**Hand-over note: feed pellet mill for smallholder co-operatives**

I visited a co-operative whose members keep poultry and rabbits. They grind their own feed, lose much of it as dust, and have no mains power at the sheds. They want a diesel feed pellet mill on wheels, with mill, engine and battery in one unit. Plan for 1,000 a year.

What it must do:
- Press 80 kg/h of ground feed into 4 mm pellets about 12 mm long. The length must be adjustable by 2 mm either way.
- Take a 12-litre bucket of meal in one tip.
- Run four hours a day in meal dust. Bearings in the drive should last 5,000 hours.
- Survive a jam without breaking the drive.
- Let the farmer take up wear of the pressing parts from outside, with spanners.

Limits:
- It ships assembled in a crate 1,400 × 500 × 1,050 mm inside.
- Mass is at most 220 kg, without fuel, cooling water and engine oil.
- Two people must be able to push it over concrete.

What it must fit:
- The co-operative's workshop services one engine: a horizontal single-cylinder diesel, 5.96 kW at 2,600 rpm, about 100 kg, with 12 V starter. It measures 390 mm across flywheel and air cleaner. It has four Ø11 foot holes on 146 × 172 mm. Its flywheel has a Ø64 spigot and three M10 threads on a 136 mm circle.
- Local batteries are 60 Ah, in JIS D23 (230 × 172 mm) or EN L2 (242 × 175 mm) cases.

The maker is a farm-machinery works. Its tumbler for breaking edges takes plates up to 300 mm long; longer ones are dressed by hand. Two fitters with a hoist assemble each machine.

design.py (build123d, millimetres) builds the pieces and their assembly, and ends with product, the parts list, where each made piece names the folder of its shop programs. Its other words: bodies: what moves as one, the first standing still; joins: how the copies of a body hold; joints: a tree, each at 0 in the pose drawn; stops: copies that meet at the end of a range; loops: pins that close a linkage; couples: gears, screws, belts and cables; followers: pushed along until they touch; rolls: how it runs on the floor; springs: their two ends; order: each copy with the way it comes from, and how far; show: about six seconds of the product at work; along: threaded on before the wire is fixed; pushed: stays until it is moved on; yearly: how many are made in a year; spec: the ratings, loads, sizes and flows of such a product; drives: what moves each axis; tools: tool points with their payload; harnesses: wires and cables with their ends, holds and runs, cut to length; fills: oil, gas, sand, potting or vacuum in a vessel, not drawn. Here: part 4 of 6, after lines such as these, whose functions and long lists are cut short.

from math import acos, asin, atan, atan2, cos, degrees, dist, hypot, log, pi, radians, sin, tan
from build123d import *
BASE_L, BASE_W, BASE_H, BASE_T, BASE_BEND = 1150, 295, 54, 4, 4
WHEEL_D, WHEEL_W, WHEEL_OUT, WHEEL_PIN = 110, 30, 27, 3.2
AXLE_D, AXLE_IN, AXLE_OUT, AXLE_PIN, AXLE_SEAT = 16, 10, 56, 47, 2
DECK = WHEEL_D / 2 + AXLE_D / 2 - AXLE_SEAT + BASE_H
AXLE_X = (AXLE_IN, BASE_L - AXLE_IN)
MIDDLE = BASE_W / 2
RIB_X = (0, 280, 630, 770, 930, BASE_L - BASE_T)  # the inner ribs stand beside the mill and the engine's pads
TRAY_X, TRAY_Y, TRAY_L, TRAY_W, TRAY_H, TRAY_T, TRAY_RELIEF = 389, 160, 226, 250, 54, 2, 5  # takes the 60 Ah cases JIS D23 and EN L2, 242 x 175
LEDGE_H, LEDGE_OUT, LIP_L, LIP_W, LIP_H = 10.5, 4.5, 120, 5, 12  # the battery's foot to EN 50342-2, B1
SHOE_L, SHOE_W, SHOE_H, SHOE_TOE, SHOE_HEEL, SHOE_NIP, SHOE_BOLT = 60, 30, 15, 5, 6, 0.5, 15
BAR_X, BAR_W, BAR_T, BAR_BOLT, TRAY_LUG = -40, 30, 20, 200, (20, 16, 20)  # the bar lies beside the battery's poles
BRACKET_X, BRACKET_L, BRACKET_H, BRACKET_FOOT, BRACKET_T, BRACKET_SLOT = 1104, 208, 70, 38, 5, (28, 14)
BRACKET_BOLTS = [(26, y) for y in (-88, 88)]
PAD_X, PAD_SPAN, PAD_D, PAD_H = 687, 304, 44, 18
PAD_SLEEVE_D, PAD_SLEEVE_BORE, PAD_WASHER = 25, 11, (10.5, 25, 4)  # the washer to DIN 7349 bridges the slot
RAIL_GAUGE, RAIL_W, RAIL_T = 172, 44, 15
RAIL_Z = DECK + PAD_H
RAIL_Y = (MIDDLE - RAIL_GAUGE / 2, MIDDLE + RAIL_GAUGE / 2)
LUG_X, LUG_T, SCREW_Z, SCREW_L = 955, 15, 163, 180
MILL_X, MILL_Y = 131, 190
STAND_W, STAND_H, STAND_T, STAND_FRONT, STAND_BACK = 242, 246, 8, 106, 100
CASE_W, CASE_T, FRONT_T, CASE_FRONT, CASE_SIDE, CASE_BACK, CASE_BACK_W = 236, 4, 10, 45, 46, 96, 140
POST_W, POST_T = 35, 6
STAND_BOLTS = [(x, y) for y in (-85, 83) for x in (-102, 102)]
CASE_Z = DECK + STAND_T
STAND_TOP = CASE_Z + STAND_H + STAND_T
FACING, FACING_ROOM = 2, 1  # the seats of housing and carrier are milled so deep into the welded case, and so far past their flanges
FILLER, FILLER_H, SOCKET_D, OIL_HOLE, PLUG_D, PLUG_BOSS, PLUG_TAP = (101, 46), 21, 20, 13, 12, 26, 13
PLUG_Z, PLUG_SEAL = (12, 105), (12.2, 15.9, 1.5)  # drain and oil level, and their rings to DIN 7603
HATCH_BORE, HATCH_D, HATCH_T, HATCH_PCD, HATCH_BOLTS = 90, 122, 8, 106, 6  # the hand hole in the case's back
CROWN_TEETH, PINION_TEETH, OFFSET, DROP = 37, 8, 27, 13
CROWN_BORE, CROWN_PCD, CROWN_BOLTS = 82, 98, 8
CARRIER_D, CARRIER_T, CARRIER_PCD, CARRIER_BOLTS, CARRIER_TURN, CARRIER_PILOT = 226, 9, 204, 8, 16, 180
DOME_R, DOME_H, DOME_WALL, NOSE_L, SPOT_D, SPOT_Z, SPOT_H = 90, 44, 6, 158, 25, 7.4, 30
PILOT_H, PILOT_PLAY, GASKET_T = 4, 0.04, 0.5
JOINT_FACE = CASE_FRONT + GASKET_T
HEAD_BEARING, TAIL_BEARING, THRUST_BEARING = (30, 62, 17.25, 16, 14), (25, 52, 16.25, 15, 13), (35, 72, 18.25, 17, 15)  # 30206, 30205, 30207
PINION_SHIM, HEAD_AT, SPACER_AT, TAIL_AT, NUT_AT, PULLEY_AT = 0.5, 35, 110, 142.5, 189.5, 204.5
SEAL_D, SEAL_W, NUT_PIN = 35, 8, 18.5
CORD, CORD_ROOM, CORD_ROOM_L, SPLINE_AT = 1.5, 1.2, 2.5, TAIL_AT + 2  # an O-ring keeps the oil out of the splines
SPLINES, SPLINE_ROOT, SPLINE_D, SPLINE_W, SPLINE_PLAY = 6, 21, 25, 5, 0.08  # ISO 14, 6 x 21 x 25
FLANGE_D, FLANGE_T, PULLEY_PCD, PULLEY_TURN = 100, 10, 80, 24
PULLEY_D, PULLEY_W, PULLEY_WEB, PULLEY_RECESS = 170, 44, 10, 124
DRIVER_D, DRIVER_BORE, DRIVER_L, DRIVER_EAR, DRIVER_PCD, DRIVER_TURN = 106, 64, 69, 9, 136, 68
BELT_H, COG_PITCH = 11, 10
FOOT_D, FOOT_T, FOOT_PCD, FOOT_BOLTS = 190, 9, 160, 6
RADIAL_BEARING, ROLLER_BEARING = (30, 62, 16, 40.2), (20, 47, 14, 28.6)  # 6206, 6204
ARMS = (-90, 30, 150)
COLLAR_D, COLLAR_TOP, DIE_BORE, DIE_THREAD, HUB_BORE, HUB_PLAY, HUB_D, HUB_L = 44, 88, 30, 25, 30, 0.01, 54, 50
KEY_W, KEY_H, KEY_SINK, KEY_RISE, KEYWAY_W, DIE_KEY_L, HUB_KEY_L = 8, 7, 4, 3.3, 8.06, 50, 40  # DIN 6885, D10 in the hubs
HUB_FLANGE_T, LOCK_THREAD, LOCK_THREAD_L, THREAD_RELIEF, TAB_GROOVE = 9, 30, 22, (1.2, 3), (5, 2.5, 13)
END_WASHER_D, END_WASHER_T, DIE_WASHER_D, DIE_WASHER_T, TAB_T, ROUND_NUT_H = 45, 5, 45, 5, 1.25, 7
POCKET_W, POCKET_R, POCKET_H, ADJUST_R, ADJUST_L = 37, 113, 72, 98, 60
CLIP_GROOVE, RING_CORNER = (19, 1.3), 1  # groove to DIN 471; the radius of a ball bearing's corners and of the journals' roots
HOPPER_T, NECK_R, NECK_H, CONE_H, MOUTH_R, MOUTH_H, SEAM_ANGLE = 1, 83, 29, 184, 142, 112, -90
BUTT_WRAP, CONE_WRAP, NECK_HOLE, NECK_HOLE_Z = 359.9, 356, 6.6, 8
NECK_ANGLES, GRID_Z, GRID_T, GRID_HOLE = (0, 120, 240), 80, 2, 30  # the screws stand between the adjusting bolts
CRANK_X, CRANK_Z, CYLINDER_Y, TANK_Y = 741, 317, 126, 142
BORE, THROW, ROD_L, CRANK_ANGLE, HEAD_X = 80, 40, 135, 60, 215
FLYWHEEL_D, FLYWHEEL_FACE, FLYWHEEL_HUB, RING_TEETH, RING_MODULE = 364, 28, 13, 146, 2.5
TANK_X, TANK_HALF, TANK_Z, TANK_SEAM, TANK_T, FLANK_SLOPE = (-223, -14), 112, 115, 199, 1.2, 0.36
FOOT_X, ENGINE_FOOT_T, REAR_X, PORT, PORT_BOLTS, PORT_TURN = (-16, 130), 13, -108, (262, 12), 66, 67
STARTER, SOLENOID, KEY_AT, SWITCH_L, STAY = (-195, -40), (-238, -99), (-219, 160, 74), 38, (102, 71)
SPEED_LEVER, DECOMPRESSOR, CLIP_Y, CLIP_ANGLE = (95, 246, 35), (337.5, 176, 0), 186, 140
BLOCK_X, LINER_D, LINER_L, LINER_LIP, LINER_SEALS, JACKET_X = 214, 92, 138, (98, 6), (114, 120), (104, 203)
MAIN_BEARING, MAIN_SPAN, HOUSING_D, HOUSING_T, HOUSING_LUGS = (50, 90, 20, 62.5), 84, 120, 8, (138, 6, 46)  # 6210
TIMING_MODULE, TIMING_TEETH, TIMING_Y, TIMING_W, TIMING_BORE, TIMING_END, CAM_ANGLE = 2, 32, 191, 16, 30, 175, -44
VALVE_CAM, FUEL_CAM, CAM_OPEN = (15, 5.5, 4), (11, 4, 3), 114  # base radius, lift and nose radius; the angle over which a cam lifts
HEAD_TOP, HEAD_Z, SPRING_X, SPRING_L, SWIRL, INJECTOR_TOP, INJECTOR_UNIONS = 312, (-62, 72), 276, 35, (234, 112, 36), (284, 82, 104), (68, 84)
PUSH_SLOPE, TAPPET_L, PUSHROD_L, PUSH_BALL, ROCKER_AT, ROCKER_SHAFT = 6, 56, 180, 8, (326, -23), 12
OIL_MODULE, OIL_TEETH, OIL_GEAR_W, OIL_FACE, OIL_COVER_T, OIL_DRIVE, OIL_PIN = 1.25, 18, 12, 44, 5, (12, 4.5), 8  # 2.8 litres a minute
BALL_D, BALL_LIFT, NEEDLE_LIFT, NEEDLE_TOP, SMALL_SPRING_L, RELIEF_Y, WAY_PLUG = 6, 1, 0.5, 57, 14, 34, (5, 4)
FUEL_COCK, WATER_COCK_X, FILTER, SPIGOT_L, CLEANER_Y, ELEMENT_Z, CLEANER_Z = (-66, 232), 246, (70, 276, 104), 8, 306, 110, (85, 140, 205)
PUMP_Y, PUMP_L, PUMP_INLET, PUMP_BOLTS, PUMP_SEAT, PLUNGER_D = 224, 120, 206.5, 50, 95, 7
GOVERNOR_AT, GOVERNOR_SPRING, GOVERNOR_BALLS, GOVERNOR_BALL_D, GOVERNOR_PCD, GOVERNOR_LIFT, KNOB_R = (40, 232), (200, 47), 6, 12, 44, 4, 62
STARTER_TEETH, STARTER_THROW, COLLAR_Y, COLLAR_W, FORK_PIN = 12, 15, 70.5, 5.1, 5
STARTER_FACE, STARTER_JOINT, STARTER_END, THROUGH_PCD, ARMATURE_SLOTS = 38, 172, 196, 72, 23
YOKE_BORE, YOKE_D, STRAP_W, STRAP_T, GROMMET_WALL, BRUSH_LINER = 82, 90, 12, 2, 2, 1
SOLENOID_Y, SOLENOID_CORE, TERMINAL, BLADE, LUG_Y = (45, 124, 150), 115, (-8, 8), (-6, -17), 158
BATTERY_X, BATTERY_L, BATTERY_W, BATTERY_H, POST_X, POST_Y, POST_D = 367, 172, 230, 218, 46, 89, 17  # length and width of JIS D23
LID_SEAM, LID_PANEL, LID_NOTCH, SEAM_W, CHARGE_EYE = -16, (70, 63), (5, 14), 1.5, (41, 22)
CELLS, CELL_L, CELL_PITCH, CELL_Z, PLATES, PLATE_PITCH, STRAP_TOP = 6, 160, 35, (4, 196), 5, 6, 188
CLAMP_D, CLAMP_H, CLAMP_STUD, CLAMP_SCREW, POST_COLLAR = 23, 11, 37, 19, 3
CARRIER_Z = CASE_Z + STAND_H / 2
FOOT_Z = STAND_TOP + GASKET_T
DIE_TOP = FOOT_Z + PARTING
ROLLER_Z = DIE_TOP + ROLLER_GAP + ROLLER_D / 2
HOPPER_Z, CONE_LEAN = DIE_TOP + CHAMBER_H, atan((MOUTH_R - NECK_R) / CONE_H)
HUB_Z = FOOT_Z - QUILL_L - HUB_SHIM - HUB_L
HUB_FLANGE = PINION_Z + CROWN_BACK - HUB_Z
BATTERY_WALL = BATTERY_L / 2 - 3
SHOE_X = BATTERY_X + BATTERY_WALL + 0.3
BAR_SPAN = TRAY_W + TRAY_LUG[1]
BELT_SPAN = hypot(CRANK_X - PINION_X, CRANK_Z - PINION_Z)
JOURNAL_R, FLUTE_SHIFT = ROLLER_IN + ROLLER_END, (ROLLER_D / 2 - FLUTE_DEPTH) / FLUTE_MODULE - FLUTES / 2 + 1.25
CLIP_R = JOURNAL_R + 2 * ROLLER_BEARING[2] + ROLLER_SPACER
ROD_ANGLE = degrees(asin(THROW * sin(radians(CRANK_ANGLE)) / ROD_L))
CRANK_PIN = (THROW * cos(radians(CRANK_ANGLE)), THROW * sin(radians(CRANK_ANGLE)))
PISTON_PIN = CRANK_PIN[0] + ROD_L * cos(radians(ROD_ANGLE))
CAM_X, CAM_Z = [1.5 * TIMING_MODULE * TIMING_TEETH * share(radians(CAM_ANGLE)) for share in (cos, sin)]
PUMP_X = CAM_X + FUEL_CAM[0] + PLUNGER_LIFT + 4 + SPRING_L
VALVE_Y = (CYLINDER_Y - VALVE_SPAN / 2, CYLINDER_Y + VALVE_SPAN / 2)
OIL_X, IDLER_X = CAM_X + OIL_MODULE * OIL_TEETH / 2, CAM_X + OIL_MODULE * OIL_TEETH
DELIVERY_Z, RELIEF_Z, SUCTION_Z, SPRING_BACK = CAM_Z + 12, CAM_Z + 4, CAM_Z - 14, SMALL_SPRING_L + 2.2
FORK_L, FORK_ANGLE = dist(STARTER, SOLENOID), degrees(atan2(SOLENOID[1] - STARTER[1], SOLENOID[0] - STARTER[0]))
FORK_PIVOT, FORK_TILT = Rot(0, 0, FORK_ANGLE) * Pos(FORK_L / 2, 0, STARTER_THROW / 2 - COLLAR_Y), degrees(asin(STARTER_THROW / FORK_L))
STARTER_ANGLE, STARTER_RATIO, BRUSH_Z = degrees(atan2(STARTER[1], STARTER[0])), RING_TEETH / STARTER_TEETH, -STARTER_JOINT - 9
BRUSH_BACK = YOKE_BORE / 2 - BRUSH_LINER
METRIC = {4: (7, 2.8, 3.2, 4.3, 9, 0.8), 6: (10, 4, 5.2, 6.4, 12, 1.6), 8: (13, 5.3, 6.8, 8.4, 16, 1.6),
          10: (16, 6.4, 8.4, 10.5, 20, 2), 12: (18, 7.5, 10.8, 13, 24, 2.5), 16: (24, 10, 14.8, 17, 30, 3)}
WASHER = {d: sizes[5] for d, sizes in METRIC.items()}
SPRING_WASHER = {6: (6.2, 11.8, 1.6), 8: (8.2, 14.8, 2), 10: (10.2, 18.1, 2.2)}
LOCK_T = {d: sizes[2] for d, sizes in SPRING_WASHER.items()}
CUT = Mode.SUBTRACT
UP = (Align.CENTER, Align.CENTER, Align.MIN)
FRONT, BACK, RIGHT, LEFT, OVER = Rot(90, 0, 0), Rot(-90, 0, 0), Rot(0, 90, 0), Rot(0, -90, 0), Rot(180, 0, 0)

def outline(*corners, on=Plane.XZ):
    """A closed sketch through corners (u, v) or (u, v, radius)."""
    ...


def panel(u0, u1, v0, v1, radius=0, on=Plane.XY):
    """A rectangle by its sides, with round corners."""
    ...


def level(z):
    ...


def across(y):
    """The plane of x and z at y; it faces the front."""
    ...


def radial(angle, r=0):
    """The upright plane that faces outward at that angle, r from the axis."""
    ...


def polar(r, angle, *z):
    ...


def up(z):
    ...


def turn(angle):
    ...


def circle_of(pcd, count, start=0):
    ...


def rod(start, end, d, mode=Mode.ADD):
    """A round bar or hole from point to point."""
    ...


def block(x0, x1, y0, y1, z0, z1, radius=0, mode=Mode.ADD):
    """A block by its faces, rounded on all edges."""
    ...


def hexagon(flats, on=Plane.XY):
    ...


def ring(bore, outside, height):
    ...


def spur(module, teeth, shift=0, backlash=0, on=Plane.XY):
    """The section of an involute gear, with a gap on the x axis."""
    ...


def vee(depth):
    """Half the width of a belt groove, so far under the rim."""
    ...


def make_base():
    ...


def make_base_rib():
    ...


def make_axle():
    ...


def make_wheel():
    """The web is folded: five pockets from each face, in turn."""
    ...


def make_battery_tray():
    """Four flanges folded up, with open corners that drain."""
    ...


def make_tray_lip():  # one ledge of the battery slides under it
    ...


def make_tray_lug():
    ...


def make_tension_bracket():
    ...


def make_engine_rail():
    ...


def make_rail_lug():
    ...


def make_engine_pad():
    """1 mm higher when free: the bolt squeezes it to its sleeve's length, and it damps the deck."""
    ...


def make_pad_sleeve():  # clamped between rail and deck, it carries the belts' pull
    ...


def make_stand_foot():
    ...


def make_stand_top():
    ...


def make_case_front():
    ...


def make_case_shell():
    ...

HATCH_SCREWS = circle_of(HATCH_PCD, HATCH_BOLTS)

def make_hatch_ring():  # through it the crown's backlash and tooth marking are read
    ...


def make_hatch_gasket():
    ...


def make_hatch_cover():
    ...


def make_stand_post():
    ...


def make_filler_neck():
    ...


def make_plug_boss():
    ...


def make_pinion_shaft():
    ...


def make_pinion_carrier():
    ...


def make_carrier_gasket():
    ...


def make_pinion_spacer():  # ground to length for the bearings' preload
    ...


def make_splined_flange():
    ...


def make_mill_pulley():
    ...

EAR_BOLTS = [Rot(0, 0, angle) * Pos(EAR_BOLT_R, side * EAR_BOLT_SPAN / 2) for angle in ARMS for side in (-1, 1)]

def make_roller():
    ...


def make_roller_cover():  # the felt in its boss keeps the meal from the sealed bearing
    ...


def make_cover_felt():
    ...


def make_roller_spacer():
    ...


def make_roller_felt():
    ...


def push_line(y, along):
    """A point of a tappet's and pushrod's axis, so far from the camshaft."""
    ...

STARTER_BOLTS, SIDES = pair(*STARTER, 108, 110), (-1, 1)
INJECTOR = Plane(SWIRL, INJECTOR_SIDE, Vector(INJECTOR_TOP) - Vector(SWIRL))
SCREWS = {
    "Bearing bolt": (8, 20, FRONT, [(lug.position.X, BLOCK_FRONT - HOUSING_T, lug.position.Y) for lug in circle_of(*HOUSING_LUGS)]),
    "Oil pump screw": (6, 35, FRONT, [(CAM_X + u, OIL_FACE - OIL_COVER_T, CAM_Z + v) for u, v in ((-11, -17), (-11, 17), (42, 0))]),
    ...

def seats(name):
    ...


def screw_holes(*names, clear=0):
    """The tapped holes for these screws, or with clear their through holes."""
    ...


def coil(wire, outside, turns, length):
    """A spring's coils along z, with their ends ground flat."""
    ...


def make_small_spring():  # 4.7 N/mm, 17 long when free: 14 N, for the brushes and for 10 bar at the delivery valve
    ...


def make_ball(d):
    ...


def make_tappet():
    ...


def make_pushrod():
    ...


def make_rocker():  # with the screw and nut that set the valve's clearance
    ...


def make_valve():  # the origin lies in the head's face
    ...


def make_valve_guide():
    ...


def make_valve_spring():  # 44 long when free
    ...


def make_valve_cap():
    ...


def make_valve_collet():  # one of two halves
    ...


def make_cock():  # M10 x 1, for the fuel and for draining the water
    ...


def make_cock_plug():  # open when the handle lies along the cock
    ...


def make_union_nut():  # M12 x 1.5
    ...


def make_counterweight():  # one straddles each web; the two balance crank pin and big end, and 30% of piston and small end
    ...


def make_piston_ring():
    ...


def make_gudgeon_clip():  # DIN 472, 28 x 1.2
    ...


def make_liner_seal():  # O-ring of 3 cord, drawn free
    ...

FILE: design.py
def make_starter_cap():  # with four boxes for the brushes
    joint, end = -STARTER_JOINT, -STARTER_END
    with BuildPart() as part:
        revolve(outline((41, joint), (47, joint), (47, end, 6), (15, end, 2), (14, end - 10), (0, end - 10), (0, end - 7.2), (8, end - 7.2), (8, end + 4), (41, end + 4)), Axis.Z)
        with PolarLocations(30, 4), Locations((0, 0, end + 13)):
            Box(24, 13, 21)
        with PolarLocations(29, 4), Locations((0, 0, BRUSH_Z)):
            Box(24, 8.2 + 2 * BRUSH_LINER, 12.2 + 2 * BRUSH_LINER, mode=CUT)
        with PolarLocations(22, 4), Locations((0, 0, joint)):
            Box(10, 8, 6, mode=CUT)
        with Locations((0, 0, end)), PolarLocations(THROUGH_PCD / 2, 2, 45):
            Hole(4.5 / 2)
    return part.part


def armature_bars(mode):
    with PolarLocations(24.5, ARMATURE_SLOTS), Locations((0, 0, -130)):
        Box(5, 2.5, 50, mode=mode)


def starter_spline(z, play=0):
    with BuildSketch(level(z)) as sketch:
        Circle(6 + play)
        with PolarLocations(0, 3):
            Rectangle(15 + 2 * play, 3 + 2 * play)
    return sketch.sketch


def make_starter_armature():  # the shaft with its splines, and the slotted core
    with BuildPart() as part:
        rod((0, 0, 16), (0, 0, -STARTER_END - 7), 12)
        rod((0, 0, -105), (0, 0, -155), 56)
        extrude(starter_spline(-80), 38)
        armature_bars(CUT)
    return part.part


def make_armature_winding():
    with BuildPart() as part:
        revolve(outline((16, -105), (27.5, -105), (26, -94, 4), (16, -94, 3)), Axis.Z)
        revolve(outline((16, -155), (27.5, -155), (26, -164, 4), (16, -165), (16, -188), (12, -188), (12, -162), (16, -162)), Axis.Z)
        armature_bars(Mode.ADD)
        with PolarLocations(14, ARMATURE_SLOTS), Locations((0, 0, -175)):
            Box(6, 0.6, 28, mode=CUT)
    return part.part


def make_commutator_hub():  # it insulates the segments from the shaft
    with BuildPart() as part:
        revolve(panel(6, 12, -188, -162, on=Plane.XZ), Axis.Z)
    return part.part


def sector(inner, outer, z0, z1, angle, mode=Mode.ADD):
    revolve(panel(inner, outer, z0, z1, on=radial(-90 - angle / 2)), Axis.Z, angle, mode=mode)


def make_starter_pole():
    with BuildPart() as part:
        sector(28.5, 32, -155, -105, 62)
        sector(32, 41, -155, -105, 36)
    return part.part


def make_field_coil():  # with its wrapping of insulating tape
    with BuildPart() as part:
        sector(32, 41, -166, -94, 78)
        sector(31, 42, -155, -105, 36, CUT)
    return part.part


def make_field_link():  # three join the four coils in series
    with BuildPart() as part:
        sector(32, 33, -166, -146, 12)
    return part.part


def make_brush_lead():  # from the last field coil to the two plus brushes
    with BuildPart() as part:
        sector(21, 25, -170, -167, 200)
        extrude(outline((23, -169.5), (36, -169.5), (36, -166), (33, -166), (33, -167.5), (23, -167.5), on=Plane.YZ), 3, both=True)
        for side in SIDES:
            rod((0, side * 23, -170), (0, side * 23, BRUSH_Z + 6), 3.5)
    return part.part


def make_brush_tail():  # from a minus brush to the earthed cap
    with BuildPart() as part:
        extrude(outline((21, 6), (24, 6), (24, 7.2), (27, 7.2), (27, 9.5), (21, 9.5)), 2, both=True)
    return part.part


def make_brush_holder():  # it insulates brush and spring from the cap's box
    with BuildPart() as part:
        block(18, YOKE_BORE / 2, -4.1 - BRUSH_LINER, 4.1 + BRUSH_LINER, -6.1 - BRUSH_LINER, 6.1 + BRUSH_LINER)
        block(18, BRUSH_BACK, -4.1, 4.1, -6.1, 6.1, mode=CUT)
        block(18, 26, -2.5, 2.5, 0, 8, mode=CUT)
    return part.part


def make_starter_brush():
    with BuildPart() as part:
        block(14, BRUSH_BACK - SMALL_SPRING_L, -4, 4, -6, 6)
        Cylinder(16.02, 12, mode=CUT)
    return part.part


def make_starter_bush():
    return ring(12.08, 16, 11)

def make_starter_pinion():  # on its freewheel, with the collar for the fork
    front, back = COLLAR_W / 2 - COLLAR_Y, -COLLAR_W / 2 - COLLAR_Y
    with BuildPart() as part:
        extrude(spur(RING_MODULE, STARTER_TEETH, 0.4, 0.1, level(-21)), -15)
        revolve(outline((0, -36), (21, -36, 2), (21, -56, 2), (13, -56), (13, front), (10, front), (10, back), (13, back), (13, -76), (0, -76)), Axis.Z)
        Hole(6.04)
        extrude(starter_spline(-76, 0.06), 34, mode=CUT)
    return part.part


def make_starter_fork():  # about its pivot; the pins of one yoke lie in the pinion's collar, those of the other in the plunger's
    half = FORK_L / 2
    with BuildPart() as part:
        side = [(-half - 3, 13.5), (-half - 3, 17.5), (12 - half, 17.5, 8), (21 - half, 5), (half - 15, 5), (half - 11, 9.5), (half + 3, 9.5), (half + 3, 6.5), (half - 8, 6.5, 3)]
        extrude(outline((15 - half, 13.5, 12), *side, *[(u, -v, *rest) for u, v, *rest in side[::-1]], (15 - half, -13.5, 12), on=Plane.XY), 3, both=True)
        rod((0, -10.9, 0), (0, 10.9, 0), 11)
        rod((0, -24, 0), (0, 24, 0), 6)
        for way in SIDES:
            for x, inner in ((-half, 10.2), (half, 3.2)):
                rod((x, way * inner, 0), (x, way * (inner + 4), 0), FORK_PIN)
    return part.part


def make_solenoid_coil():
    return ring(22.1, 49, SOLENOID_CORE - 78)


def make_solenoid_plunger():  # with the collar for the fork, the spring's pocket and the disc that bridges the terminals
    collar, half, end, disc = STARTER_THROW - COLLAR_Y, COLLAR_W / 2, STARTER_THROW - SOLENOID_CORE, -SOLENOID_CORE - 7.5
    with BuildPart() as part:
        revolve(outline((0, collar + 5), (6, collar + 5), (6, collar + half), (3, collar + half), (3, collar - half), (6, collar - half), (6, -66), (11, -66), (11, end),
                        (7.5, end), (7.5, SPRING_L - SOLENOID_CORE), (3, SPRING_L - SOLENOID_CORE), (3, disc), (18, disc), (18, disc - 2), (0, disc - 2)), Axis.Z)
    return part.part


def make_solenoid_spring():  # 45 long when free
    return coil(1.2, 14, 6, SPRING_L)


def make_solenoid_lid():
    with BuildPart() as part:
        rod((SOLENOID[0], SOLENOID_Y[0], SOLENOID[1]), (SOLENOID[0], SOLENOID_Y[0] + 3, SOLENOID[1]), 55)
        rod((SOLENOID[0], SOLENOID_Y[0] - 2, SOLENOID[1]), (SOLENOID[0], SOLENOID_Y[0], SOLENOID[1]), 22)
        # A rib and a ring boss on the lid's face
        with Locations(Pos(SOLENOID[0], SOLENOID_Y[0], SOLENOID[1]) * FRONT):
            with PolarLocations(18, 1, 105):
                Box(17, 3, 2, align=UP)
            with PolarLocations(18, 1, 45):
                add(ring(6, 13, 2))
        screw_holes("Solenoid screw", clear=0.5)
    return part.part


def make_solenoid_cap():  # with the blade for the key's wire
    _, joint, end = SOLENOID_Y
    with BuildPart() as part:
        revolve(outline((24.5, -joint), (27.5, -joint), (27.5, -end, 3), (0, -end), (0, 6 - end), (24.5, 6 - end)), Axis.Z)
        rod((*TERMINAL, -end), (*TERMINAL, -LUG_Y), 18)
        with Locations((*BLADE, -end - 4)):
            Box(6.3, 0.8, 8)
        with Locations((0, 0, -end)), Locations(TERMINAL, -Vector(TERMINAL)):
            Hole(4)
    return part.part


def contact_stud(at, length):
    inside = 6 - SOLENOID_Y[2]
    rod((*at, -SOLENOID_CORE - 9.5 - STARTER_THROW), (*at, inside), 13)
    rod((*at, inside), (*at, inside - length), 8)


def make_solenoid_stud():  # M8, for the battery's cable
    with BuildPart() as part:
        contact_stud(TERMINAL, 29)
    return part.part


def strap_outline(width, inner, outer=0):
    """The strap's way from the second contact toward the motor's axis, between these diameters about it."""
    at, motor = -Vector(TERMINAL), Vector(STARTER) - Vector(SOLENOID)
    with BuildSketch(level(-SOLENOID_Y[2] - STRAP_T / 2)) as sketch:
        SlotCenterPoint((at + motor) / 2, at, width)
        with Locations(motor):
            Circle(inner / 2, mode=CUT)
            if outer:
                Circle(outer / 2, mode=Mode.INTERSECT)
    return sketch.sketch


def make_motor_strap():  # from the second contact through its grommet to the first field coil
    with BuildPart() as part:
        contact_stud((-TERMINAL[0], -TERMINAL[1]), 10)
        extrude(strap_outline(STRAP_W, YOKE_BORE), STRAP_T / 2, both=True)
    return part.part


def make_strap_grommet():  # it insulates the strap from the earthed yoke
    with BuildPart() as part:
        for wall, inner, outer in ((GROMMET_WALL, YOKE_BORE, YOKE_D), (2 * GROMMET_WALL, YOKE_D, YOKE_D + 2 * GROMMET_WALL)):
            extrude(strap_outline(STRAP_W + 2 * wall, inner, outer), STRAP_T / 2 + wall, both=True)
        extrude(strap_outline(STRAP_W, YOKE_BORE - 2), STRAP_T / 2, both=True, mode=CUT)
        rod((0, 0, -SOLENOID_Y[1]), (0, 0, -SOLENOID_Y[2]), 55, CUT)  # its lip is cut back for the solenoid's cap
    return part.part


def make_wire_clip():
    with BuildPart() as part:
        rod((-4, 0, 0), (4, 0, 0), 5.6)
        block(-4, 4, -12, 0, 2, 3)
        rod((-4, 0, 0), (4, 0, 0), 3.7, CUT)
    return part.part


def make_starter_nose():
    face = -STARTER_FACE
    with BuildPart() as part:
        revolve(outline((0, face), (35, face), (35, -26), (32, -14, 20), (15, 18), (13, 22), (8, 22), (8, 19), (5, 19), (5, 21), (0, 21)), Axis.Z)
        revolve(outline((0, face), (24, face), (22, -18), (20, -3), (8, -3), (8, 8), (6.5, 8), (6.5, 16.2), (0, 16.2)), Axis.Z, mode=CUT)
        rod((-STARTER[0], -STARTER[1], -28), (-STARTER[0], -STARTER[1], 0), 376, CUT)
        rod((-STARTER[0], -STARTER[1], 0), (-STARTER[0], -STARTER[1], 30), FLYWHEEL_D + 5, CUT)
    return part.part


def make_switch_stay():
    return ring(8.2, 11, REAR_X - KEY_AT[0])


def make_switch_plate():
    x, y, z = KEY_AT
    with BuildPart() as part:
        extrude(outline((90, z - 14, 8), (y + 20, z - 22, 17), (y + 20, z + 22, 17), (90, z + 7, 8), on=Plane.YZ.offset(x)), -2)
        rod((x - 2, y, z), KEY_AT, 19.2, CUT)
        screw_holes("Stay bolt", clear=0.5)
    return part.part


def make_key_switch():
    with BuildPart() as part:
        rod((0, 0, 0), (14, 0, 0), 28)
        extrude(hexagon(24, Plane.YZ.offset(-6)), 4)
        rod((-14, 0, 0), (0, 0, 0), 19)
        rod((-14, 0, 0), (6, 0, 0), 12.1, CUT)
    return part.part


def make_switch_block():  # the key switch's contacts
    with BuildPart() as part:
        revolve(outline((14, 0), (14, 15), (20, 15), (20, 14), (SWITCH_L, 14, 3), (SWITCH_L, 0)), Axis.X)
    return part.part


def make_ignition_key():
    """The lock's barrel with the key in it, and the spare on its ring."""
    with BuildPart() as part:
        rod((-14, 0, 0), (6, 0, 0), 12)
        extrude(outline((-13, -4), (-13, 4), (-20, 4), (-23, 8, 3), (-37, 8, 6), (-37, -9, 6), (-23, -9, 3), (-20, -4)), 1.5, both=True)
        with Locations(Pos(-38, 0, -14) * Rot(90, 0, 0)):
            Torus(10, 0.8)
        extrude(outline((-51, -21, 6), (-31, -21, 6), (-31, -37, 4), (-37, -39), (-37, -46), (-45, -46), (-45, -39), (-51, -37, 4)), 1.5, both=True)
    return part.part


# Battery and belts

POSTS = [Pos(POST_X, side * POST_Y, BATTERY_H + POST_COLLAR) for side in SIDES]
CELL_LINKS = [Pos(POST_X * (-1) ** k, (k - CELLS / 2) * CELL_PITCH, STRAP_TOP - 6) * FRONT for k in range(1, CELLS)]


def make_battery():
    x, y, top, post = BATTERY_L / 2, BATTERY_W / 2, BATTERY_H, make_lead_post()
    with BuildPart() as part:
        extrude(panel(-BATTERY_WALL, BATTERY_WALL, 4 - y, y - 4, 5), top - 20)
        extrude(panel(-BATTERY_WALL - LEDGE_OUT, BATTERY_WALL + LEDGE_OUT, 16 - y, y - 16, 2), LEDGE_H)  # hold-down ledges
        chamfer(part.edges().group_by(Axis.Z)[0].filter_by(lambda edge: abs(edge.center().X) > BATTERY_WALL + LEDGE_OUT - 0.1), 1)
        for k in range(-3, 4):
            block(k * 25 - 1.2, k * 25 + 1.2, 2 - y, y - 2, 4, top - 30)
        for z in (76, 150):
            block(-76, 76, 2 - y, y - 2, z - 1.2, z + 1.2)
        extrude(panel(-x, x, -y, y, 6, level(top - 32)), 6)
        extrude(panel(-x - 2, x + 2, -y - 2, y + 2, 7, level(top - 23)), 7)
        block(-x, x, -y, y, top - 20, top, 3)
        # Seams of the vent strip and the middle panel, the strip's two prying notches, the charge indicator's eye, and the vent's outlets
        with BuildSketch(level(top)):
            add(panel(LID_SEAM, LID_PANEL[0], -LID_PANEL[1], LID_PANEL[1], 5))
            offset(amount=-SEAM_W, mode=CUT)
            add(panel(LID_SEAM, LID_SEAM + SEAM_W, -y, y))
            with Locations(*[(LID_SEAM, side * LID_PANEL[1]) for side in SIDES]):
                Rectangle(*LID_NOTCH)
            with Locations(CHARGE_EYE):
                Circle(9)
                Circle(9 - SEAM_W, mode=CUT)
                Circle(4)
        extrude(amount=-SEAM_W, mode=CUT)
        for side in (-1, 1):
            block(LID_SEAM, LID_SEAM + SEAM_W, side * y - SEAM_W, side * y + SEAM_W, top - 16, top, mode=CUT)
            block(-66, -56, side * y - 3, side * y + 3, top - 4, top, mode=CUT)
            rod((POST_X, side * POST_Y, top), (POST_X, side * POST_Y, top + POST_COLLAR), CLAMP_D)
        # Six cells, and the holes by which their plates are joined in series
        with Locations((0, 0, CELL_Z[0])), GridLocations(0, CELL_PITCH, 1, CELLS):
            Box(CELL_L, CELL_PITCH - 2, CELL_Z[1] - CELL_Z[0], align=UP, mode=CUT)
        with Locations(*CELL_LINKS):
            Cylinder(4, 2, mode=CUT)
        # Two ribs under the lid hold the plates down by their straps
        for side in SIDES:
            block(side * POST_X - 3, side * POST_X + 3, 5 - y, y - 5, STRAP_TOP, CELL_Z[1])
        with Locations(*POSTS):
            add(post, mode=CUT)
    return part.part


def make_lead_plates():  # one pole's plates of a cell, on their strap
    top, half = STRAP_TOP, CELL_L / 2 - 0.2
    with BuildPart() as part:
        for k in range(PLATES):
            extrude(outline((-half, CELL_Z[0]), (half, CELL_Z[0]), (half, top - 30), (POST_X + 8, top - 30), (POST_X + 8, top - 10), (POST_X - 8, top - 10),
                            (POST_X - 8, top - 30), (-half, top - 30), on=across((k + 0.25 - PLATES / 2) * PLATE_PITCH)), 0.8, both=True)
        block(POST_X - 10, POST_X + 10, 1 - CELL_PITCH / 2, CELL_PITCH / 2 - 1, top - 12, top)
    return part.part


def make_lead_link():
    with BuildPart() as part:
        Cylinder(4, 2)
    return part.part


def make_lead_post():
    with BuildPart() as part:
        rod((0, 0, STRAP_TOP - BATTERY_H - POST_COLLAR), (0, 0, 17), POST_D)
        fillet(part.edges().sort_by(Axis.Z)[-1], 1)
        # Two collars, moulded into the lid, seal it and keep it from turning
        for z in (-18, -11):
            extrude(hexagon(POST_D + 4, level(z)), 3)
    return part.part


def make_battery_clamp():  # its screw draws the slit shut; one jaw runs on to the cable's stud
    jaws = CLAMP_SCREW + 6
    with BuildPart() as part:
        Cylinder(CLAMP_D / 2, CLAMP_H, align=UP)
        block(0, jaws, -6, 6, 0, CLAMP_H)
        extrude(outline((jaws, -6), (CLAMP_STUD + 9, -9, 6), (CLAMP_STUD + 9, 9, 6), (jaws + 2, 6), (jaws + 2, -1), (jaws, -1), on=Plane.XY), 5)
        rod((CLAMP_STUD, 0, 5), (CLAMP_STUD, 0, 16), 8)  # M8
        Hole(POST_D / 2)
        block(0, jaws, -1, 1, 0, CLAMP_H, mode=CUT)
        rod((CLAMP_SCREW, -6, 6), (CLAMP_SCREW, 6, 6), 6.5, CUT)
    return part.part


def make_terminal_cap():
    grip, inside, lid = POST_D / 2 - 0.25, CLAMP_D / 2 + 0.2, -CLAMP_H - POST_COLLAR
    with BuildPart() as part:
        revolve(outline((grip, 0), (inside, 0), (inside, lid), (14.5, lid), (14.5, lid + 2), (12.8, lid + 3), (12.4, 1), (10, 14, 3), (0, 14), (0, 7), (grip, 7)), Axis.Z)
        block(8.6, 15, -15, 15, lid, 1, mode=CUT)  # for the clamp's jaws
    return part.part


def make_belt():
    """About the mill's pulley, with the engine's on the x axis."""
    big, small = PULLEY_D / 2, DRIVER_D / 2
    wrap = degrees(acos((big - small) / BELT_SPAN))

    def section(r, x, angle):
        return Pos(x, 0) * outline((r, -vee(0)), (r, vee(0)), (r - BELT_H, vee(BELT_H)), (r - BELT_H, -vee(BELT_H)), on=radial(angle - 90))

    a, b = [[Vector(x, 0) + Vector(polar(r - BELT_H, side * wrap)) for side in (1, -1)] for x, r in ((0, big), (BELT_SPAN, small))]
    with BuildLine() as line:
        Line(a[0], b[0])
        ThreePointArc(b[0], (BELT_SPAN + small - BELT_H, 0), b[1])
        Line(b[1], a[1])
        ThreePointArc(a[1], (BELT_H - big, 0), a[0])
    inside = line.wire()
    cogs = round(inside.length / COG_PITCH)
    with BuildPart() as notch:
        extrude(outline((2.4, 0), (1, 4.5), (-1, 4.5), (-2.4, 0), (-1, -4.5), (1, -4.5), on=Plane.XY), BELT_H, both=True)
    with BuildPart() as part:
        revolve(section(big, 0, wrap), Axis.Z, 360 - 2 * wrap)
        for side in (1, -1):
            extrude(section(big, 0, side * wrap), BELT_SPAN * sin(radians(wrap)), polar(1, side * (wrap - 90), 0))
        revolve(section(small, BELT_SPAN, -wrap), Axis((BELT_SPAN, 0, 0), (0, 0, 1)), 2 * wrap)
        with Locations(*[Plane(inside @ (k / cogs), inside % (k / cogs), (0, 0, 1)) for k in range(cogs)]):
            add(notch.part, mode=CUT)
    return part.part


# Standard parts

def hex_blank(flats, height):
    corner = flats / 2 / cos(radians(30))
    bevel = (corner - flats / 2) * 0.8
    with BuildPart() as part:
        extrude(hexagon(flats), height)
        revolve(outline((0, 0), (flats / 2 - 0.01, 0), (corner + 0.01, bevel), (corner + 0.01, height - bevel), (flats / 2 - 0.01, height), (0, height)), Axis.Z, mode=Mode.INTERSECT)
    return part.part


def make_bolt(d, length):
    with BuildPart() as part:
        add(hex_blank(*METRIC[d][:2]))
        revolve(outline((0, 0), (d / 2, 0), (d / 2, 0.6 - length), (d / 2 - 0.6, -length), (0, -length)), Axis.Z)
    return part.part


def make_nut(d):
    with BuildPart() as part:
        add(hex_blank(METRIC[d][0], METRIC[d][2]))
        Hole(d / 2)
    return part.part


def make_washer(d):
    return ring(*METRIC[d][3:])


def make_spring_washer(d):  # pressed flat, and twice as high when free
    with BuildPart() as part:
        add(ring(*SPRING_WASHER[d]))
        with Locations(Pos(d, 0) * Rot(15, 0, 0)):
            Box(2 * d, 1, d, mode=CUT)
    return part.part


def make_castle_nut():  # DIN 935, M16 x 1.5
    with BuildPart() as part:
        add(hex_blank(24, 13))
        Cylinder(11, 19, align=UP)
        Hole(8)
        with BuildSketch(level(13)):
            with PolarLocations(10, 6, 30):
                Rectangle(8, 4.5)
        extrude(amount=6, mode=CUT)
    return part.part


def make_round_nut(d, outside):  # KM series
    with BuildPart() as part:
        add(ring(d, outside, ROUND_NUT_H))
        with PolarLocations(outside / 2, 4):
            Box(4, 5, ROUND_NUT_H, align=UP, mode=CUT)
    return part.part


def make_tab_washer():  # MB5
    with BuildPart() as part:
        add(ring(DIE_THREAD + 0.2, 33, TAB_T))
        block(-14, -10.2, -2.4, 2.4, 0, TAB_T)
        with PolarLocations(18, 5, 60, 300):
            Box(5, 4.5, TAB_T, align=UP)
        block(16, 18.5, -2.3, 2.3, 0, TAB_T)
        block(17.25, 18.5, -2.3, 2.3, 0, 5)  # bent up into the nut
    return part.part


def make_key(length, form="A"):  # DIN 6885: form A has round ends, form B square ones
    with BuildPart() as part:
        with BuildSketch(Plane.YZ):
            if form == "A":
                SlotOverall(length, KEY_W, rotation=90)
            else:
                Rectangle(KEY_W, length)
        extrude(amount=KEY_H)
        chamfer(part.edges().group_by(Axis.X)[0] + part.edges().group_by(Axis.X)[-1], 0.3)
    return part.part


def make_inner_ring(bore, outside, width, shoulder):
    with BuildPart() as part:
        revolve(outline((bore / 2, 0, RING_CORNER), (shoulder / 2, 0), (shoulder / 2, width), (bore / 2, width, RING_CORNER)), Axis.Z)
    return part.part


def make_outer_ring(bore, outside, width, shoulder):
    with BuildPart() as part:
        revolve(outline((shoulder / 2 + 0.3, 0), (outside / 2, 0, 1), (outside / 2, width, 1), (shoulder / 2 + 0.3, width)), Axis.Z)
    return part.part


def make_cone(bore, outside, width, cone, cup):
    """A taper roller bearing's inner ring with its rollers, standing on its back face."""
    r = outside / 2
    with BuildPart() as part:
        revolve(outline((bore / 2, 0), (r - 9, 0), (r - 2.6, width - cup), (r - 2.6 - (cone - width + cup) / 4, cone), (bore / 2, cone)), Axis.Z)
    return part.part


def make_cup(bore, outside, width, cone, cup):
    r = outside / 2
    with BuildPart() as part:
        revolve(outline((r - 2.55, width - cup), (r, width - cup), (r, width), (r - 2.55 - cup / 4, width)), Axis.Z)
    return part.part


def make_shaft_seal(bore, outside):
    """DIN 3760, drawn free: the lip is smaller than its shaft, the case larger than its seat."""
    r, shaft = outside / 2 + 0.15, bore / 2
    with BuildPart() as part:
        revolve(outline((r, 0), (r, SEAL_W), (shaft + 1, SEAL_W), (shaft - 0.9, 3), (shaft - 0.9, 1.5), (shaft + 2.5, 1.5), (shaft + 2.5, SEAL_W - 2), (r - 2, SEAL_W - 2), (r - 2, 0)), Axis.Z)
    return part.part


def make_o_ring(bore, cord):
    with BuildPart() as part:
        Torus((bore + cord) / 2, cord / 2)
    return part.part


def make_circlip():  # DIN 471, 20 x 1.2
    with BuildPart() as part:
        add(ring(CLIP_GROOVE[0], 24.5, 1.2))
        block(9.6, 14, -5, 5, 0, 1.2)
        block(0, 15, -1, 1, 0, 1.2, mode=CUT)
    return part.part


def make_split_pin(d, grip, leg):  # ISO 1234, with its legs spread
    with BuildPart() as part:
        rod((-grip / 2 - 1, 0, 0), (grip / 2 + 1, 0, 0), d - 0.3)
        with Locations((grip / 2 + 2.7, 0)):
            Torus(2.2, 0.75)
        for angle in (180, 245):
            rod((-grip / 2 - 0.9, 0, 0), Vector(-grip / 2 - 0.9, 0, 0) + Vector(polar(leg, angle, 0)), 1.5)
    return part.part


def make_grease_nipple():  # DIN 71412 A, M6
    with BuildPart() as part:
        extrude(hexagon(7), 3)
        revolve(outline((0, -5), (3, -5), (3, 3), (2, 4), (2, 6), (3.25, 7.5, 1), (2, 10), (0, 10)), Axis.Z)
    return part.part


def make_set_screw(d, length):
    with BuildPart() as part:
        revolve(outline((0, 0), (d / 2, 0), (d / 2, 0.5 - length), (d / 2 - 0.5, -length), (0, -length)), Axis.Z)
        extrude(hexagon(d / 2), -d / 2, mode=CUT)
    return part.part


def make_oil_plug():  # DIN 910, M12 x 1.5
    with BuildPart() as part:
        rod((0, 0, -12), (0, 0, 0), PLUG_D)
        Cylinder(8.5, 3, align=UP)
        extrude(hexagon(13), 9)
    return part.part


def make_breather():
    with BuildPart() as part:
        revolve(outline((0, -10), (PLUG_D / 2, -10), (PLUG_D / 2, 4), (6.5, 4), (6.5, 11, 3), (0, 11)), Axis.Z)
        extrude(hexagon(15), 4)
        rod((0, 0, -10), (0, 0, 7), 4, CUT)
        rod((0, 0, 6), (0, 8, 6), 1.5, CUT)
    return part.part


# Places

MILL = Pos(MILL_X, MILL_Y, 0)
HEAD = MILL * up(FOOT_Z)
CARRIER = Pos(MILL_X, MILL_Y - JOINT_FACE, CARRIER_Z) * FRONT
PINION = CARRIER * Pos(OFFSET, -DROP)
ENGINE = Pos(CRANK_X, 0, CRANK_Z)
FLYWHEEL = ENGINE * FRONT * turn(DRIVER_TURN)
CRANK = ENGINE * FRONT * turn(CRANK_ANGLE)
CAMSHAFT = ENGINE * FRONT * Pos(CAM_X, CAM_Z)
MAINS = [CRANK * up(z - CYLINDER_Y) for z in (MAIN_SPAN / 2, -MAIN_SPAN / 2 - MAIN_BEARING[2])]
ROD = ENGINE * Pos(CRANK_PIN[0], CYLINDER_Y, CRANK_PIN[1]) * FRONT * turn(-ROD_ANGLE)
PISTON = ENGINE * Pos(PISTON_PIN, CYLINDER_Y, 0) * RIGHT
TAPPETS = [ENGINE * Pos(push_line(y, VALVE_CAM[0])) * Rot(0, 90 - PUSH_SLOPE, 0) for y in VALVE_Y]
ROCKERS = [ENGINE * FRONT * Pos(*ROCKER_AT, -y) for y in VALVE_Y]
VALVES = [ENGINE * Pos(0, y, 0) * RIGHT for y in VALVE_Y]
PUMP = ENGINE * Pos(0, PUMP_Y, CAM_Z) * RIGHT
STARTER_AXIS, SOLENOID_AXIS = ENGINE * FRONT * Pos(STARTER), ENGINE * FRONT * Pos(SOLENOID)
ARMATURE = STARTER_AXIS * turn(STARTER_ANGLE + 180 + (STARTER_ANGLE - DRIVER_TURN) * STARTER_RATIO)
WIRE_CLIP = ENGINE * Pos(STARTER[0], CLIP_Y, STARTER[1]) * Rot(0, CLIP_ANGLE, 0) * up(-50)
POLES, FORK = [STARTER_AXIS * turn(90 * k) for k in range(4)], STARTER_AXIS * FORK_PIVOT
LINER, NOZZLE, CLEANER = ENGINE * Pos(BLOCK_X, CYLINDER_Y, 0) * LEFT, ENGINE * INJECTOR.location, ENGINE * Pos(PORT[0], CLEANER_Y)
IDLER = ENGINE * FRONT * Pos(IDLER_X, CAM_Z, -OIL_FACE - 0.1)
CHECK_BALLS = [ENGINE * Pos(OIL_X, RELIEF_Y, RELIEF_Z) * OVER, PUMP * up(PUMP_X + PUMP_SEAT)]
COCKS = [ENGINE * Pos(*FUEL_COCK, TANK_Z) * OVER, ENGINE * Pos(WATER_COCK_X, CYLINDER_Y, HEAD_Z[0]) * OVER]
GOVERNOR = CRANK * up(-TIMING_Y - TIMING_W) * OVER
FLYING = [GOVERNOR * place * up(3 + GOVERNOR_BALL_D / 2) for place in circle_of(GOVERNOR_PCD, GOVERNOR_BALLS)]
BATTERY = Pos(BATTERY_X, TRAY_Y, DECK + TRAY_T)
SHOE = Pos(SHOE_X, TRAY_Y, DECK + TRAY_T)
BAR_SEATS = [BATTERY * Pos(BAR_X, side * BAR_SPAN / 2, BATTERY_H + BAR_T) for side in SIDES]
TRAY_LUGS = [Pos(BATTERY_X + BAR_X, TRAY_Y + side * BAR_SPAN / 2, DECK + TRAY_H - TRAY_LUG[2] / 2) for side in SIDES]
SHOE_SEAT = SHOE * Pos(SHOE_BOLT, 0, -TRAY_T - BASE_T - WASHER[8]) * OVER
WHEELS = [Pos(x, y, WHEEL_D / 2) * side for x in AXLE_X for y, side in ((0, FRONT), (BASE_W, BACK))]
PADS = [Pos(x, y, DECK) for x in (PAD_X, PAD_X + PAD_SPAN) for y in RAIL_Y]
FEET = [Pos(CRANK_X + x, y, RAIL_Z) for x in FOOT_X for y in RAIL_Y]
LUG, TENSIONER = [Pos(x, RAIL_Y[0], SCREW_Z) * RIGHT for x in (LUG_X, BRACKET_X + BRACKET_T)]
STAND_FEET = [MILL * Pos(x, y, DECK) for x, y in STAND_BOLTS]
DRAIN, HATCH = [MILL * Pos(0, CASE_BACK, CASE_Z + z) * BACK for z in PLUG_Z]
HATCH_FACE = HATCH * up(2 * HATCH_T + GASKET_T)
PLUGS = [DRAIN * up(PLUG_BOSS), HATCH_FACE]
BRACKET_FEET = [Pos(BRACKET_X + x, MIDDLE + y, DECK) for x, y in BRACKET_BOLTS]
EARTH_STUD = ENGINE * Pos(STARTER_BOLTS[0][0], STARTER_FACE + 14, STARTER_BOLTS[0][1]) * BACK
CARRIER_SCREWS = [CARRIER * place * up(SPOT_Z) for place in circle_of(CARRIER_PCD, CARRIER_BOLTS, CARRIER_TURN)]
PULLEY_SCREWS = [PINION * place * up(PULLEY_AT + PULLEY_WEB) for place in circle_of(PULLEY_PCD, 4, PULLEY_TURN)]
DRIVER_SCREWS = [FLYWHEEL * place * up(FLYWHEEL_HUB + DRIVER_EAR) for place in circle_of(DRIVER_PCD, 3)]
CROWN_SCREWS = [MILL * place * up(HUB_Z + HUB_FLANGE + HUB_FLANGE_T) for place in circle_of(CROWN_PCD, CROWN_BOLTS)]
FOOT_SCREWS = [HEAD * place * up(FOOT_T) for place in circle_of(FOOT_PCD, FOOT_BOLTS)]
EARS = [MILL * up(DIE_TOP) * place for place in EAR_BOLTS]
SPIDER = MILL * up(ROLLER_Z) * turn(ARMS[0])
ROLLERS = [MILL * up(ROLLER_Z) * turn(angle) * RIGHT * turn(45) for angle in ARMS]
ROLLER_BEARINGS = [arm * up(r) for arm in ROLLERS for r in (JOURNAL_R, CLIP_R - ROLLER_BEARING[2])]
ADJUSTERS = [MILL * Pos(polar(ADJUST_R, angle, 0)) for angle in ARMS]
HOPPER_SCREWS = [MILL * up(HOPPER_Z + NECK_HOLE_Z) * turn(angle) * Pos(NECK_R + HOPPER_T, 0) * RIGHT for angle in NECK_ANGLES]
CLAMPS = [BATTERY * place * turn(angle) for place, angle in zip(POSTS, (135, 60))]

if __name__ == "__main__":
    washer = {d: make_washer(d) for d in METRIC}
    spring_washer = {d: make_spring_washer(d) for d in SPRING_WASHER}
    nut = {d: make_nut(d) for d in (6, 8, 10, 12)}
    bolt = {size: make_bolt(*size) for size in {(4, 10), (6, 12), (6, 14), (6, 16), (6, 20), (8, 20), (8, 25), (8, 30), (8, 35), (8, 40), (8, 50), (8, BAR_BOLT), (10, 20), (10, 30), (10, 40), (10, 45),
                                                (10, ADJUST_L), (12, SCREW_L), *[row[:2] for row in SCREWS.values()]}}
    base_rib, tray_lug, axle, wheel, wheel_pin = make_base_rib(), make_tray_lug(), make_axle(), make_wheel(), make_split_pin(WHEEL_PIN, AXLE_D, 26)
    rail, pad, pad_sleeve, pad_washer = make_engine_rail(), make_engine_pad(), make_pad_sleeve(), ring(*PAD_WASHER)
    post, plug, plug_seal, hub_key, die_key = make_stand_post(), make_oil_plug(), ring(*PLUG_SEAL), make_key(HUB_KEY_L), make_key(DIE_KEY_L, "B")
    roller, cover, spacer, felt, circlip = make_roller(), make_roller_cover(), make_roller_spacer(), make_roller_felt(), make_circlip()
    inner_ring, outer_ring, shaft_nut = make_inner_ring(*ROLLER_BEARING), make_outer_ring(*ROLLER_BEARING), make_round_nut(LOCK_THREAD, 45)
    cover_felt, belt, clamp, counterweight = make_cover_felt(), make_belt(), make_battery_clamp(), make_counterweight()
    main_inner, main_outer, piston_ring = make_inner_ring(*MAIN_BEARING), make_outer_ring(*MAIN_BEARING), make_piston_ring()
    tappet, pushrod, rocker, timing_key, starter_pole = make_tappet(), make_pushrod(), make_rocker(), make_key(TIMING_W - 2), make_starter_pole()
    valve, valve_guide, valve_spring, valve_cap = make_valve(), make_valve_guide(), make_valve_spring(), make_valve_cap()

    gudgeon_clip, liner_seal, collet = make_gudgeon_clip(), make_liner_seal(), make_valve_collet()
    check_ball, governor_ball, small_spring = make_ball(BALL_D), make_ball(GOVERNOR_BALL_D), make_small_spring()
    cock, cock_plug, union_nut, way_plug, suction_plug = make_cock(), make_cock_plug(), make_union_nut(), make_set_screw(*WAY_PLUG), make_set_screw(8, 8)
    plates, link, battery_post = make_lead_plates(), make_lead_link(), make_lead_post()
    field_coil, brush, starter_bush = make_field_coil(), make_starter_brush(), make_starter_bush()
    field_link, brush_holder, brush_tail = make_field_link(), make_brush_holder(), make_brush_tail()

    def engine_screws(name):
        return [ENGINE * seat * bolt[SCREWS[name][:2]] for seat in seats(name)]

    assembly = Compound(children=[
        up(DECK) * make_base(),  # Base-1
        *[Pos(x, MIDDLE, DECK) * base_rib for x in RIB_X],  # Base rib
        *[Pos(x, MIDDLE, WHEEL_D / 2) * FRONT * turn(50) * axle for x in AXLE_X],  # Axle
        *[place * up(WHEEL_OUT) * wheel for place in WHEELS],  # Wheel
        *[Pos(x, y, WHEEL_D / 2) * FRONT * turn(50) * wheel_pin for x in AXLE_X for y in (-AXLE_PIN, BASE_W + AXLE_PIN)],  # Wheel pin
        Pos(TRAY_X, TRAY_Y, DECK) * make_battery_tray(),  # Battery tray-1
        Pos(TRAY_X + TRAY_T + (LIP_W - TRAY_L) / 2, TRAY_Y, DECK + TRAY_T + LEDGE_H + 0.2 + LIP_H / 2) * make_tray_lip(),  # Tray lip-1
        *[place * tray_lug for place in TRAY_LUGS],  # Tray lug
        Pos(BRACKET_X, MIDDLE, DECK) * make_tension_bracket(),  # Tension bracket-1
        *[place * up(BRACKET_T) * washer[8] for place in BRACKET_FEET],  # Anchor washer
        *[place * up(BRACKET_T + WASHER[8]) * bolt[8, 25] for place in BRACKET_FEET],  # Anchor bolt
        *[place * OVER * up(BASE_T) * spring_washer[8] for place in BRACKET_FEET],  # Anchor lock washer
        *[place * OVER * up(BASE_T + LOCK_T[8]) * nut[8] for place in BRACKET_FEET],  # Anchor nut
        TENSIONER * washer[12],  # Tension washer-1
        TENSIONER * up(WASHER[12]) * bolt[12, SCREW_L],  # Tension screw-1
        *[place * pad for place in PADS],  # Engine pad
        *[place * pad_sleeve for place in PADS],  # Pad sleeve
        *[Pos(PAD_X, y, RAIL_Z) * rail for y in RAIL_Y],  # Engine rail
        LUG * turn(90) * make_rail_lug(),  # Rail lug-1
        LUG * up(LUG_T) * nut[12],  # Tension nut-1
        *[place * OVER * up(BASE_T) * pad_washer for place in PADS],  # Pad washer
        *[place * OVER * up(BASE_T + PAD_WASHER[2]) * spring_washer[10] for place in PADS],  # Pad lock washer
        *[place * OVER * up(BASE_T + PAD_WASHER[2] + LOCK_T[10]) * bolt[10, 40] for place in PADS],  # Pad bolt
        *[place * up(RAIL_T + ENGINE_FOOT_T) * washer[10] for place in FEET],  # Engine washer
        *[place * OVER * bolt[10, 45] for place in FEET],  # Engine bolt
        *[place * up(RAIL_T + ENGINE_FOOT_T + WASHER[10]) * spring_washer[10] for place in FEET],  # Engine lock washer
        *[place * up(RAIL_T + ENGINE_FOOT_T + WASHER[10] + LOCK_T[10]) * nut[10] for place in FEET],  # Engine nut

        MILL * up(DECK) * make_stand_foot(),  # Stand foot-1
        MILL * up(STAND_TOP - STAND_T) * make_stand_top(),  # Stand top-1
        CARRIER * up(-GASKET_T) * make_case_front(),  # Case front-1
        MILL * up(CASE_Z) * make_case_shell(),  # Case shell-1
        *[MILL * Pos(side * (STAND_W - POST_T) / 2, POST_W / 2 - STAND_FRONT, CASE_Z) * post for side in (-1, 1)],  # Stand post
        MILL * Pos(*FILLER, STAND_TOP + FACING) * make_filler_neck(),  # Filler neck-1
        MILL * Pos(*FILLER, STAND_TOP + FACING + FILLER_H) * make_breather(),  # Breather-1
        DRAIN * make_plug_boss(),  # Plug boss-1
        HATCH * make_hatch_ring(),  # Hatch ring-1
        HATCH * up(HATCH_T) * make_hatch_gasket(),  # Hatch gasket-1
        HATCH_FACE * up(-HATCH_T) * make_hatch_cover(),  # Hatch cover-1
        *[HATCH_FACE * place * spring_washer[6] for place in HATCH_SCREWS],  # Hatch lock washer
        *[HATCH_FACE * place * up(LOCK_T[6]) * bolt[6, 16] for place in HATCH_SCREWS],  # Hatch screw
        *[place * plug_seal for place in PLUGS],  # Plug washer
        *[place * up(PLUG_SEAL[2]) * plug for place in PLUGS],  # Oil plug
        *[place * up(z) * washer[10] for z in (-BASE_T - WASHER[10], STAND_T) for place in STAND_FEET],  # Stand washer
        *[place * up(-BASE_T - WASHER[10]) * OVER * bolt[10, 40] for place in STAND_FEET],  # Stand bolt
        *[place * up(STAND_T + WASHER[10]) * spring_washer[10] for place in STAND_FEET],  # Stand lock washer
        *[place * up(STAND_T + WASHER[10] + LOCK_T[10]) * nut[10] for place in STAND_FEET],  # Stand nut

        CARRIER * make_pinion_carrier(),  # Pinion carrier-1
        CARRIER * up(-GASKET_T) * make_carrier_gasket(),  # Carrier gasket-1
        *[place * washer[10] for place in CARRIER_SCREWS],  # Carrier washer
        *[place * up(WASHER[10]) * bolt[10, 20] for place in CARRIER_SCREWS],  # Carrier bolt
        PINION * make_pinion_shaft(),  # Pinion shaft-1
        PINION * up(HEAD_AT - PINION_SHIM) * ring(30.1, 42, PINION_SHIM),  # Pinion shim-1
        PINION * up(HEAD_AT) * make_cone(*HEAD_BEARING),  # Head bearing cone-1
        PINION * up(HEAD_AT) * make_cup(*HEAD_BEARING),  # Head bearing cup-1
        PINION * up(SPACER_AT) * make_pinion_spacer(),  # Pinion spacer-1
        PINION * up(TAIL_AT) * OVER * make_cone(*TAIL_BEARING),  # Tail bearing cone-1
        PINION * up(TAIL_AT) * OVER * make_cup(*TAIL_BEARING),  # Tail bearing cup-1
        PINION * up(NOSE_L - SEAL_W) * make_shaft_seal(SEAL_D, TAIL_BEARING[1]),  # Pinion seal-1
        PINION * up(TAIL_AT + CORD_ROOM_L / 2) * make_o_ring(SPLINE_D, CORD),  # Spline seal-1
        PINION * up(TAIL_AT) * make_splined_flange(),  # Splined flange-1
        PINION * up(NUT_AT) * washer[16],  # Pinion washer-1
        PINION * up(NUT_AT + WASHER[16]) * make_castle_nut(),  # Castle nut-1
        PINION * up(NUT_AT + NUT_PIN) * turn(90) * make_split_pin(4, 23, 3.5),  # Pinion pin-1
        PINION * up(PULLEY_AT) * make_mill_pulley(),  # Mill pulley-1
        *[place * washer[8] for place in PULLEY_SCREWS],  # Pulley washer
        *[place * up(WASHER[8]) * bolt[8, 20] for place in PULLEY_SCREWS],  # Pulley bolt
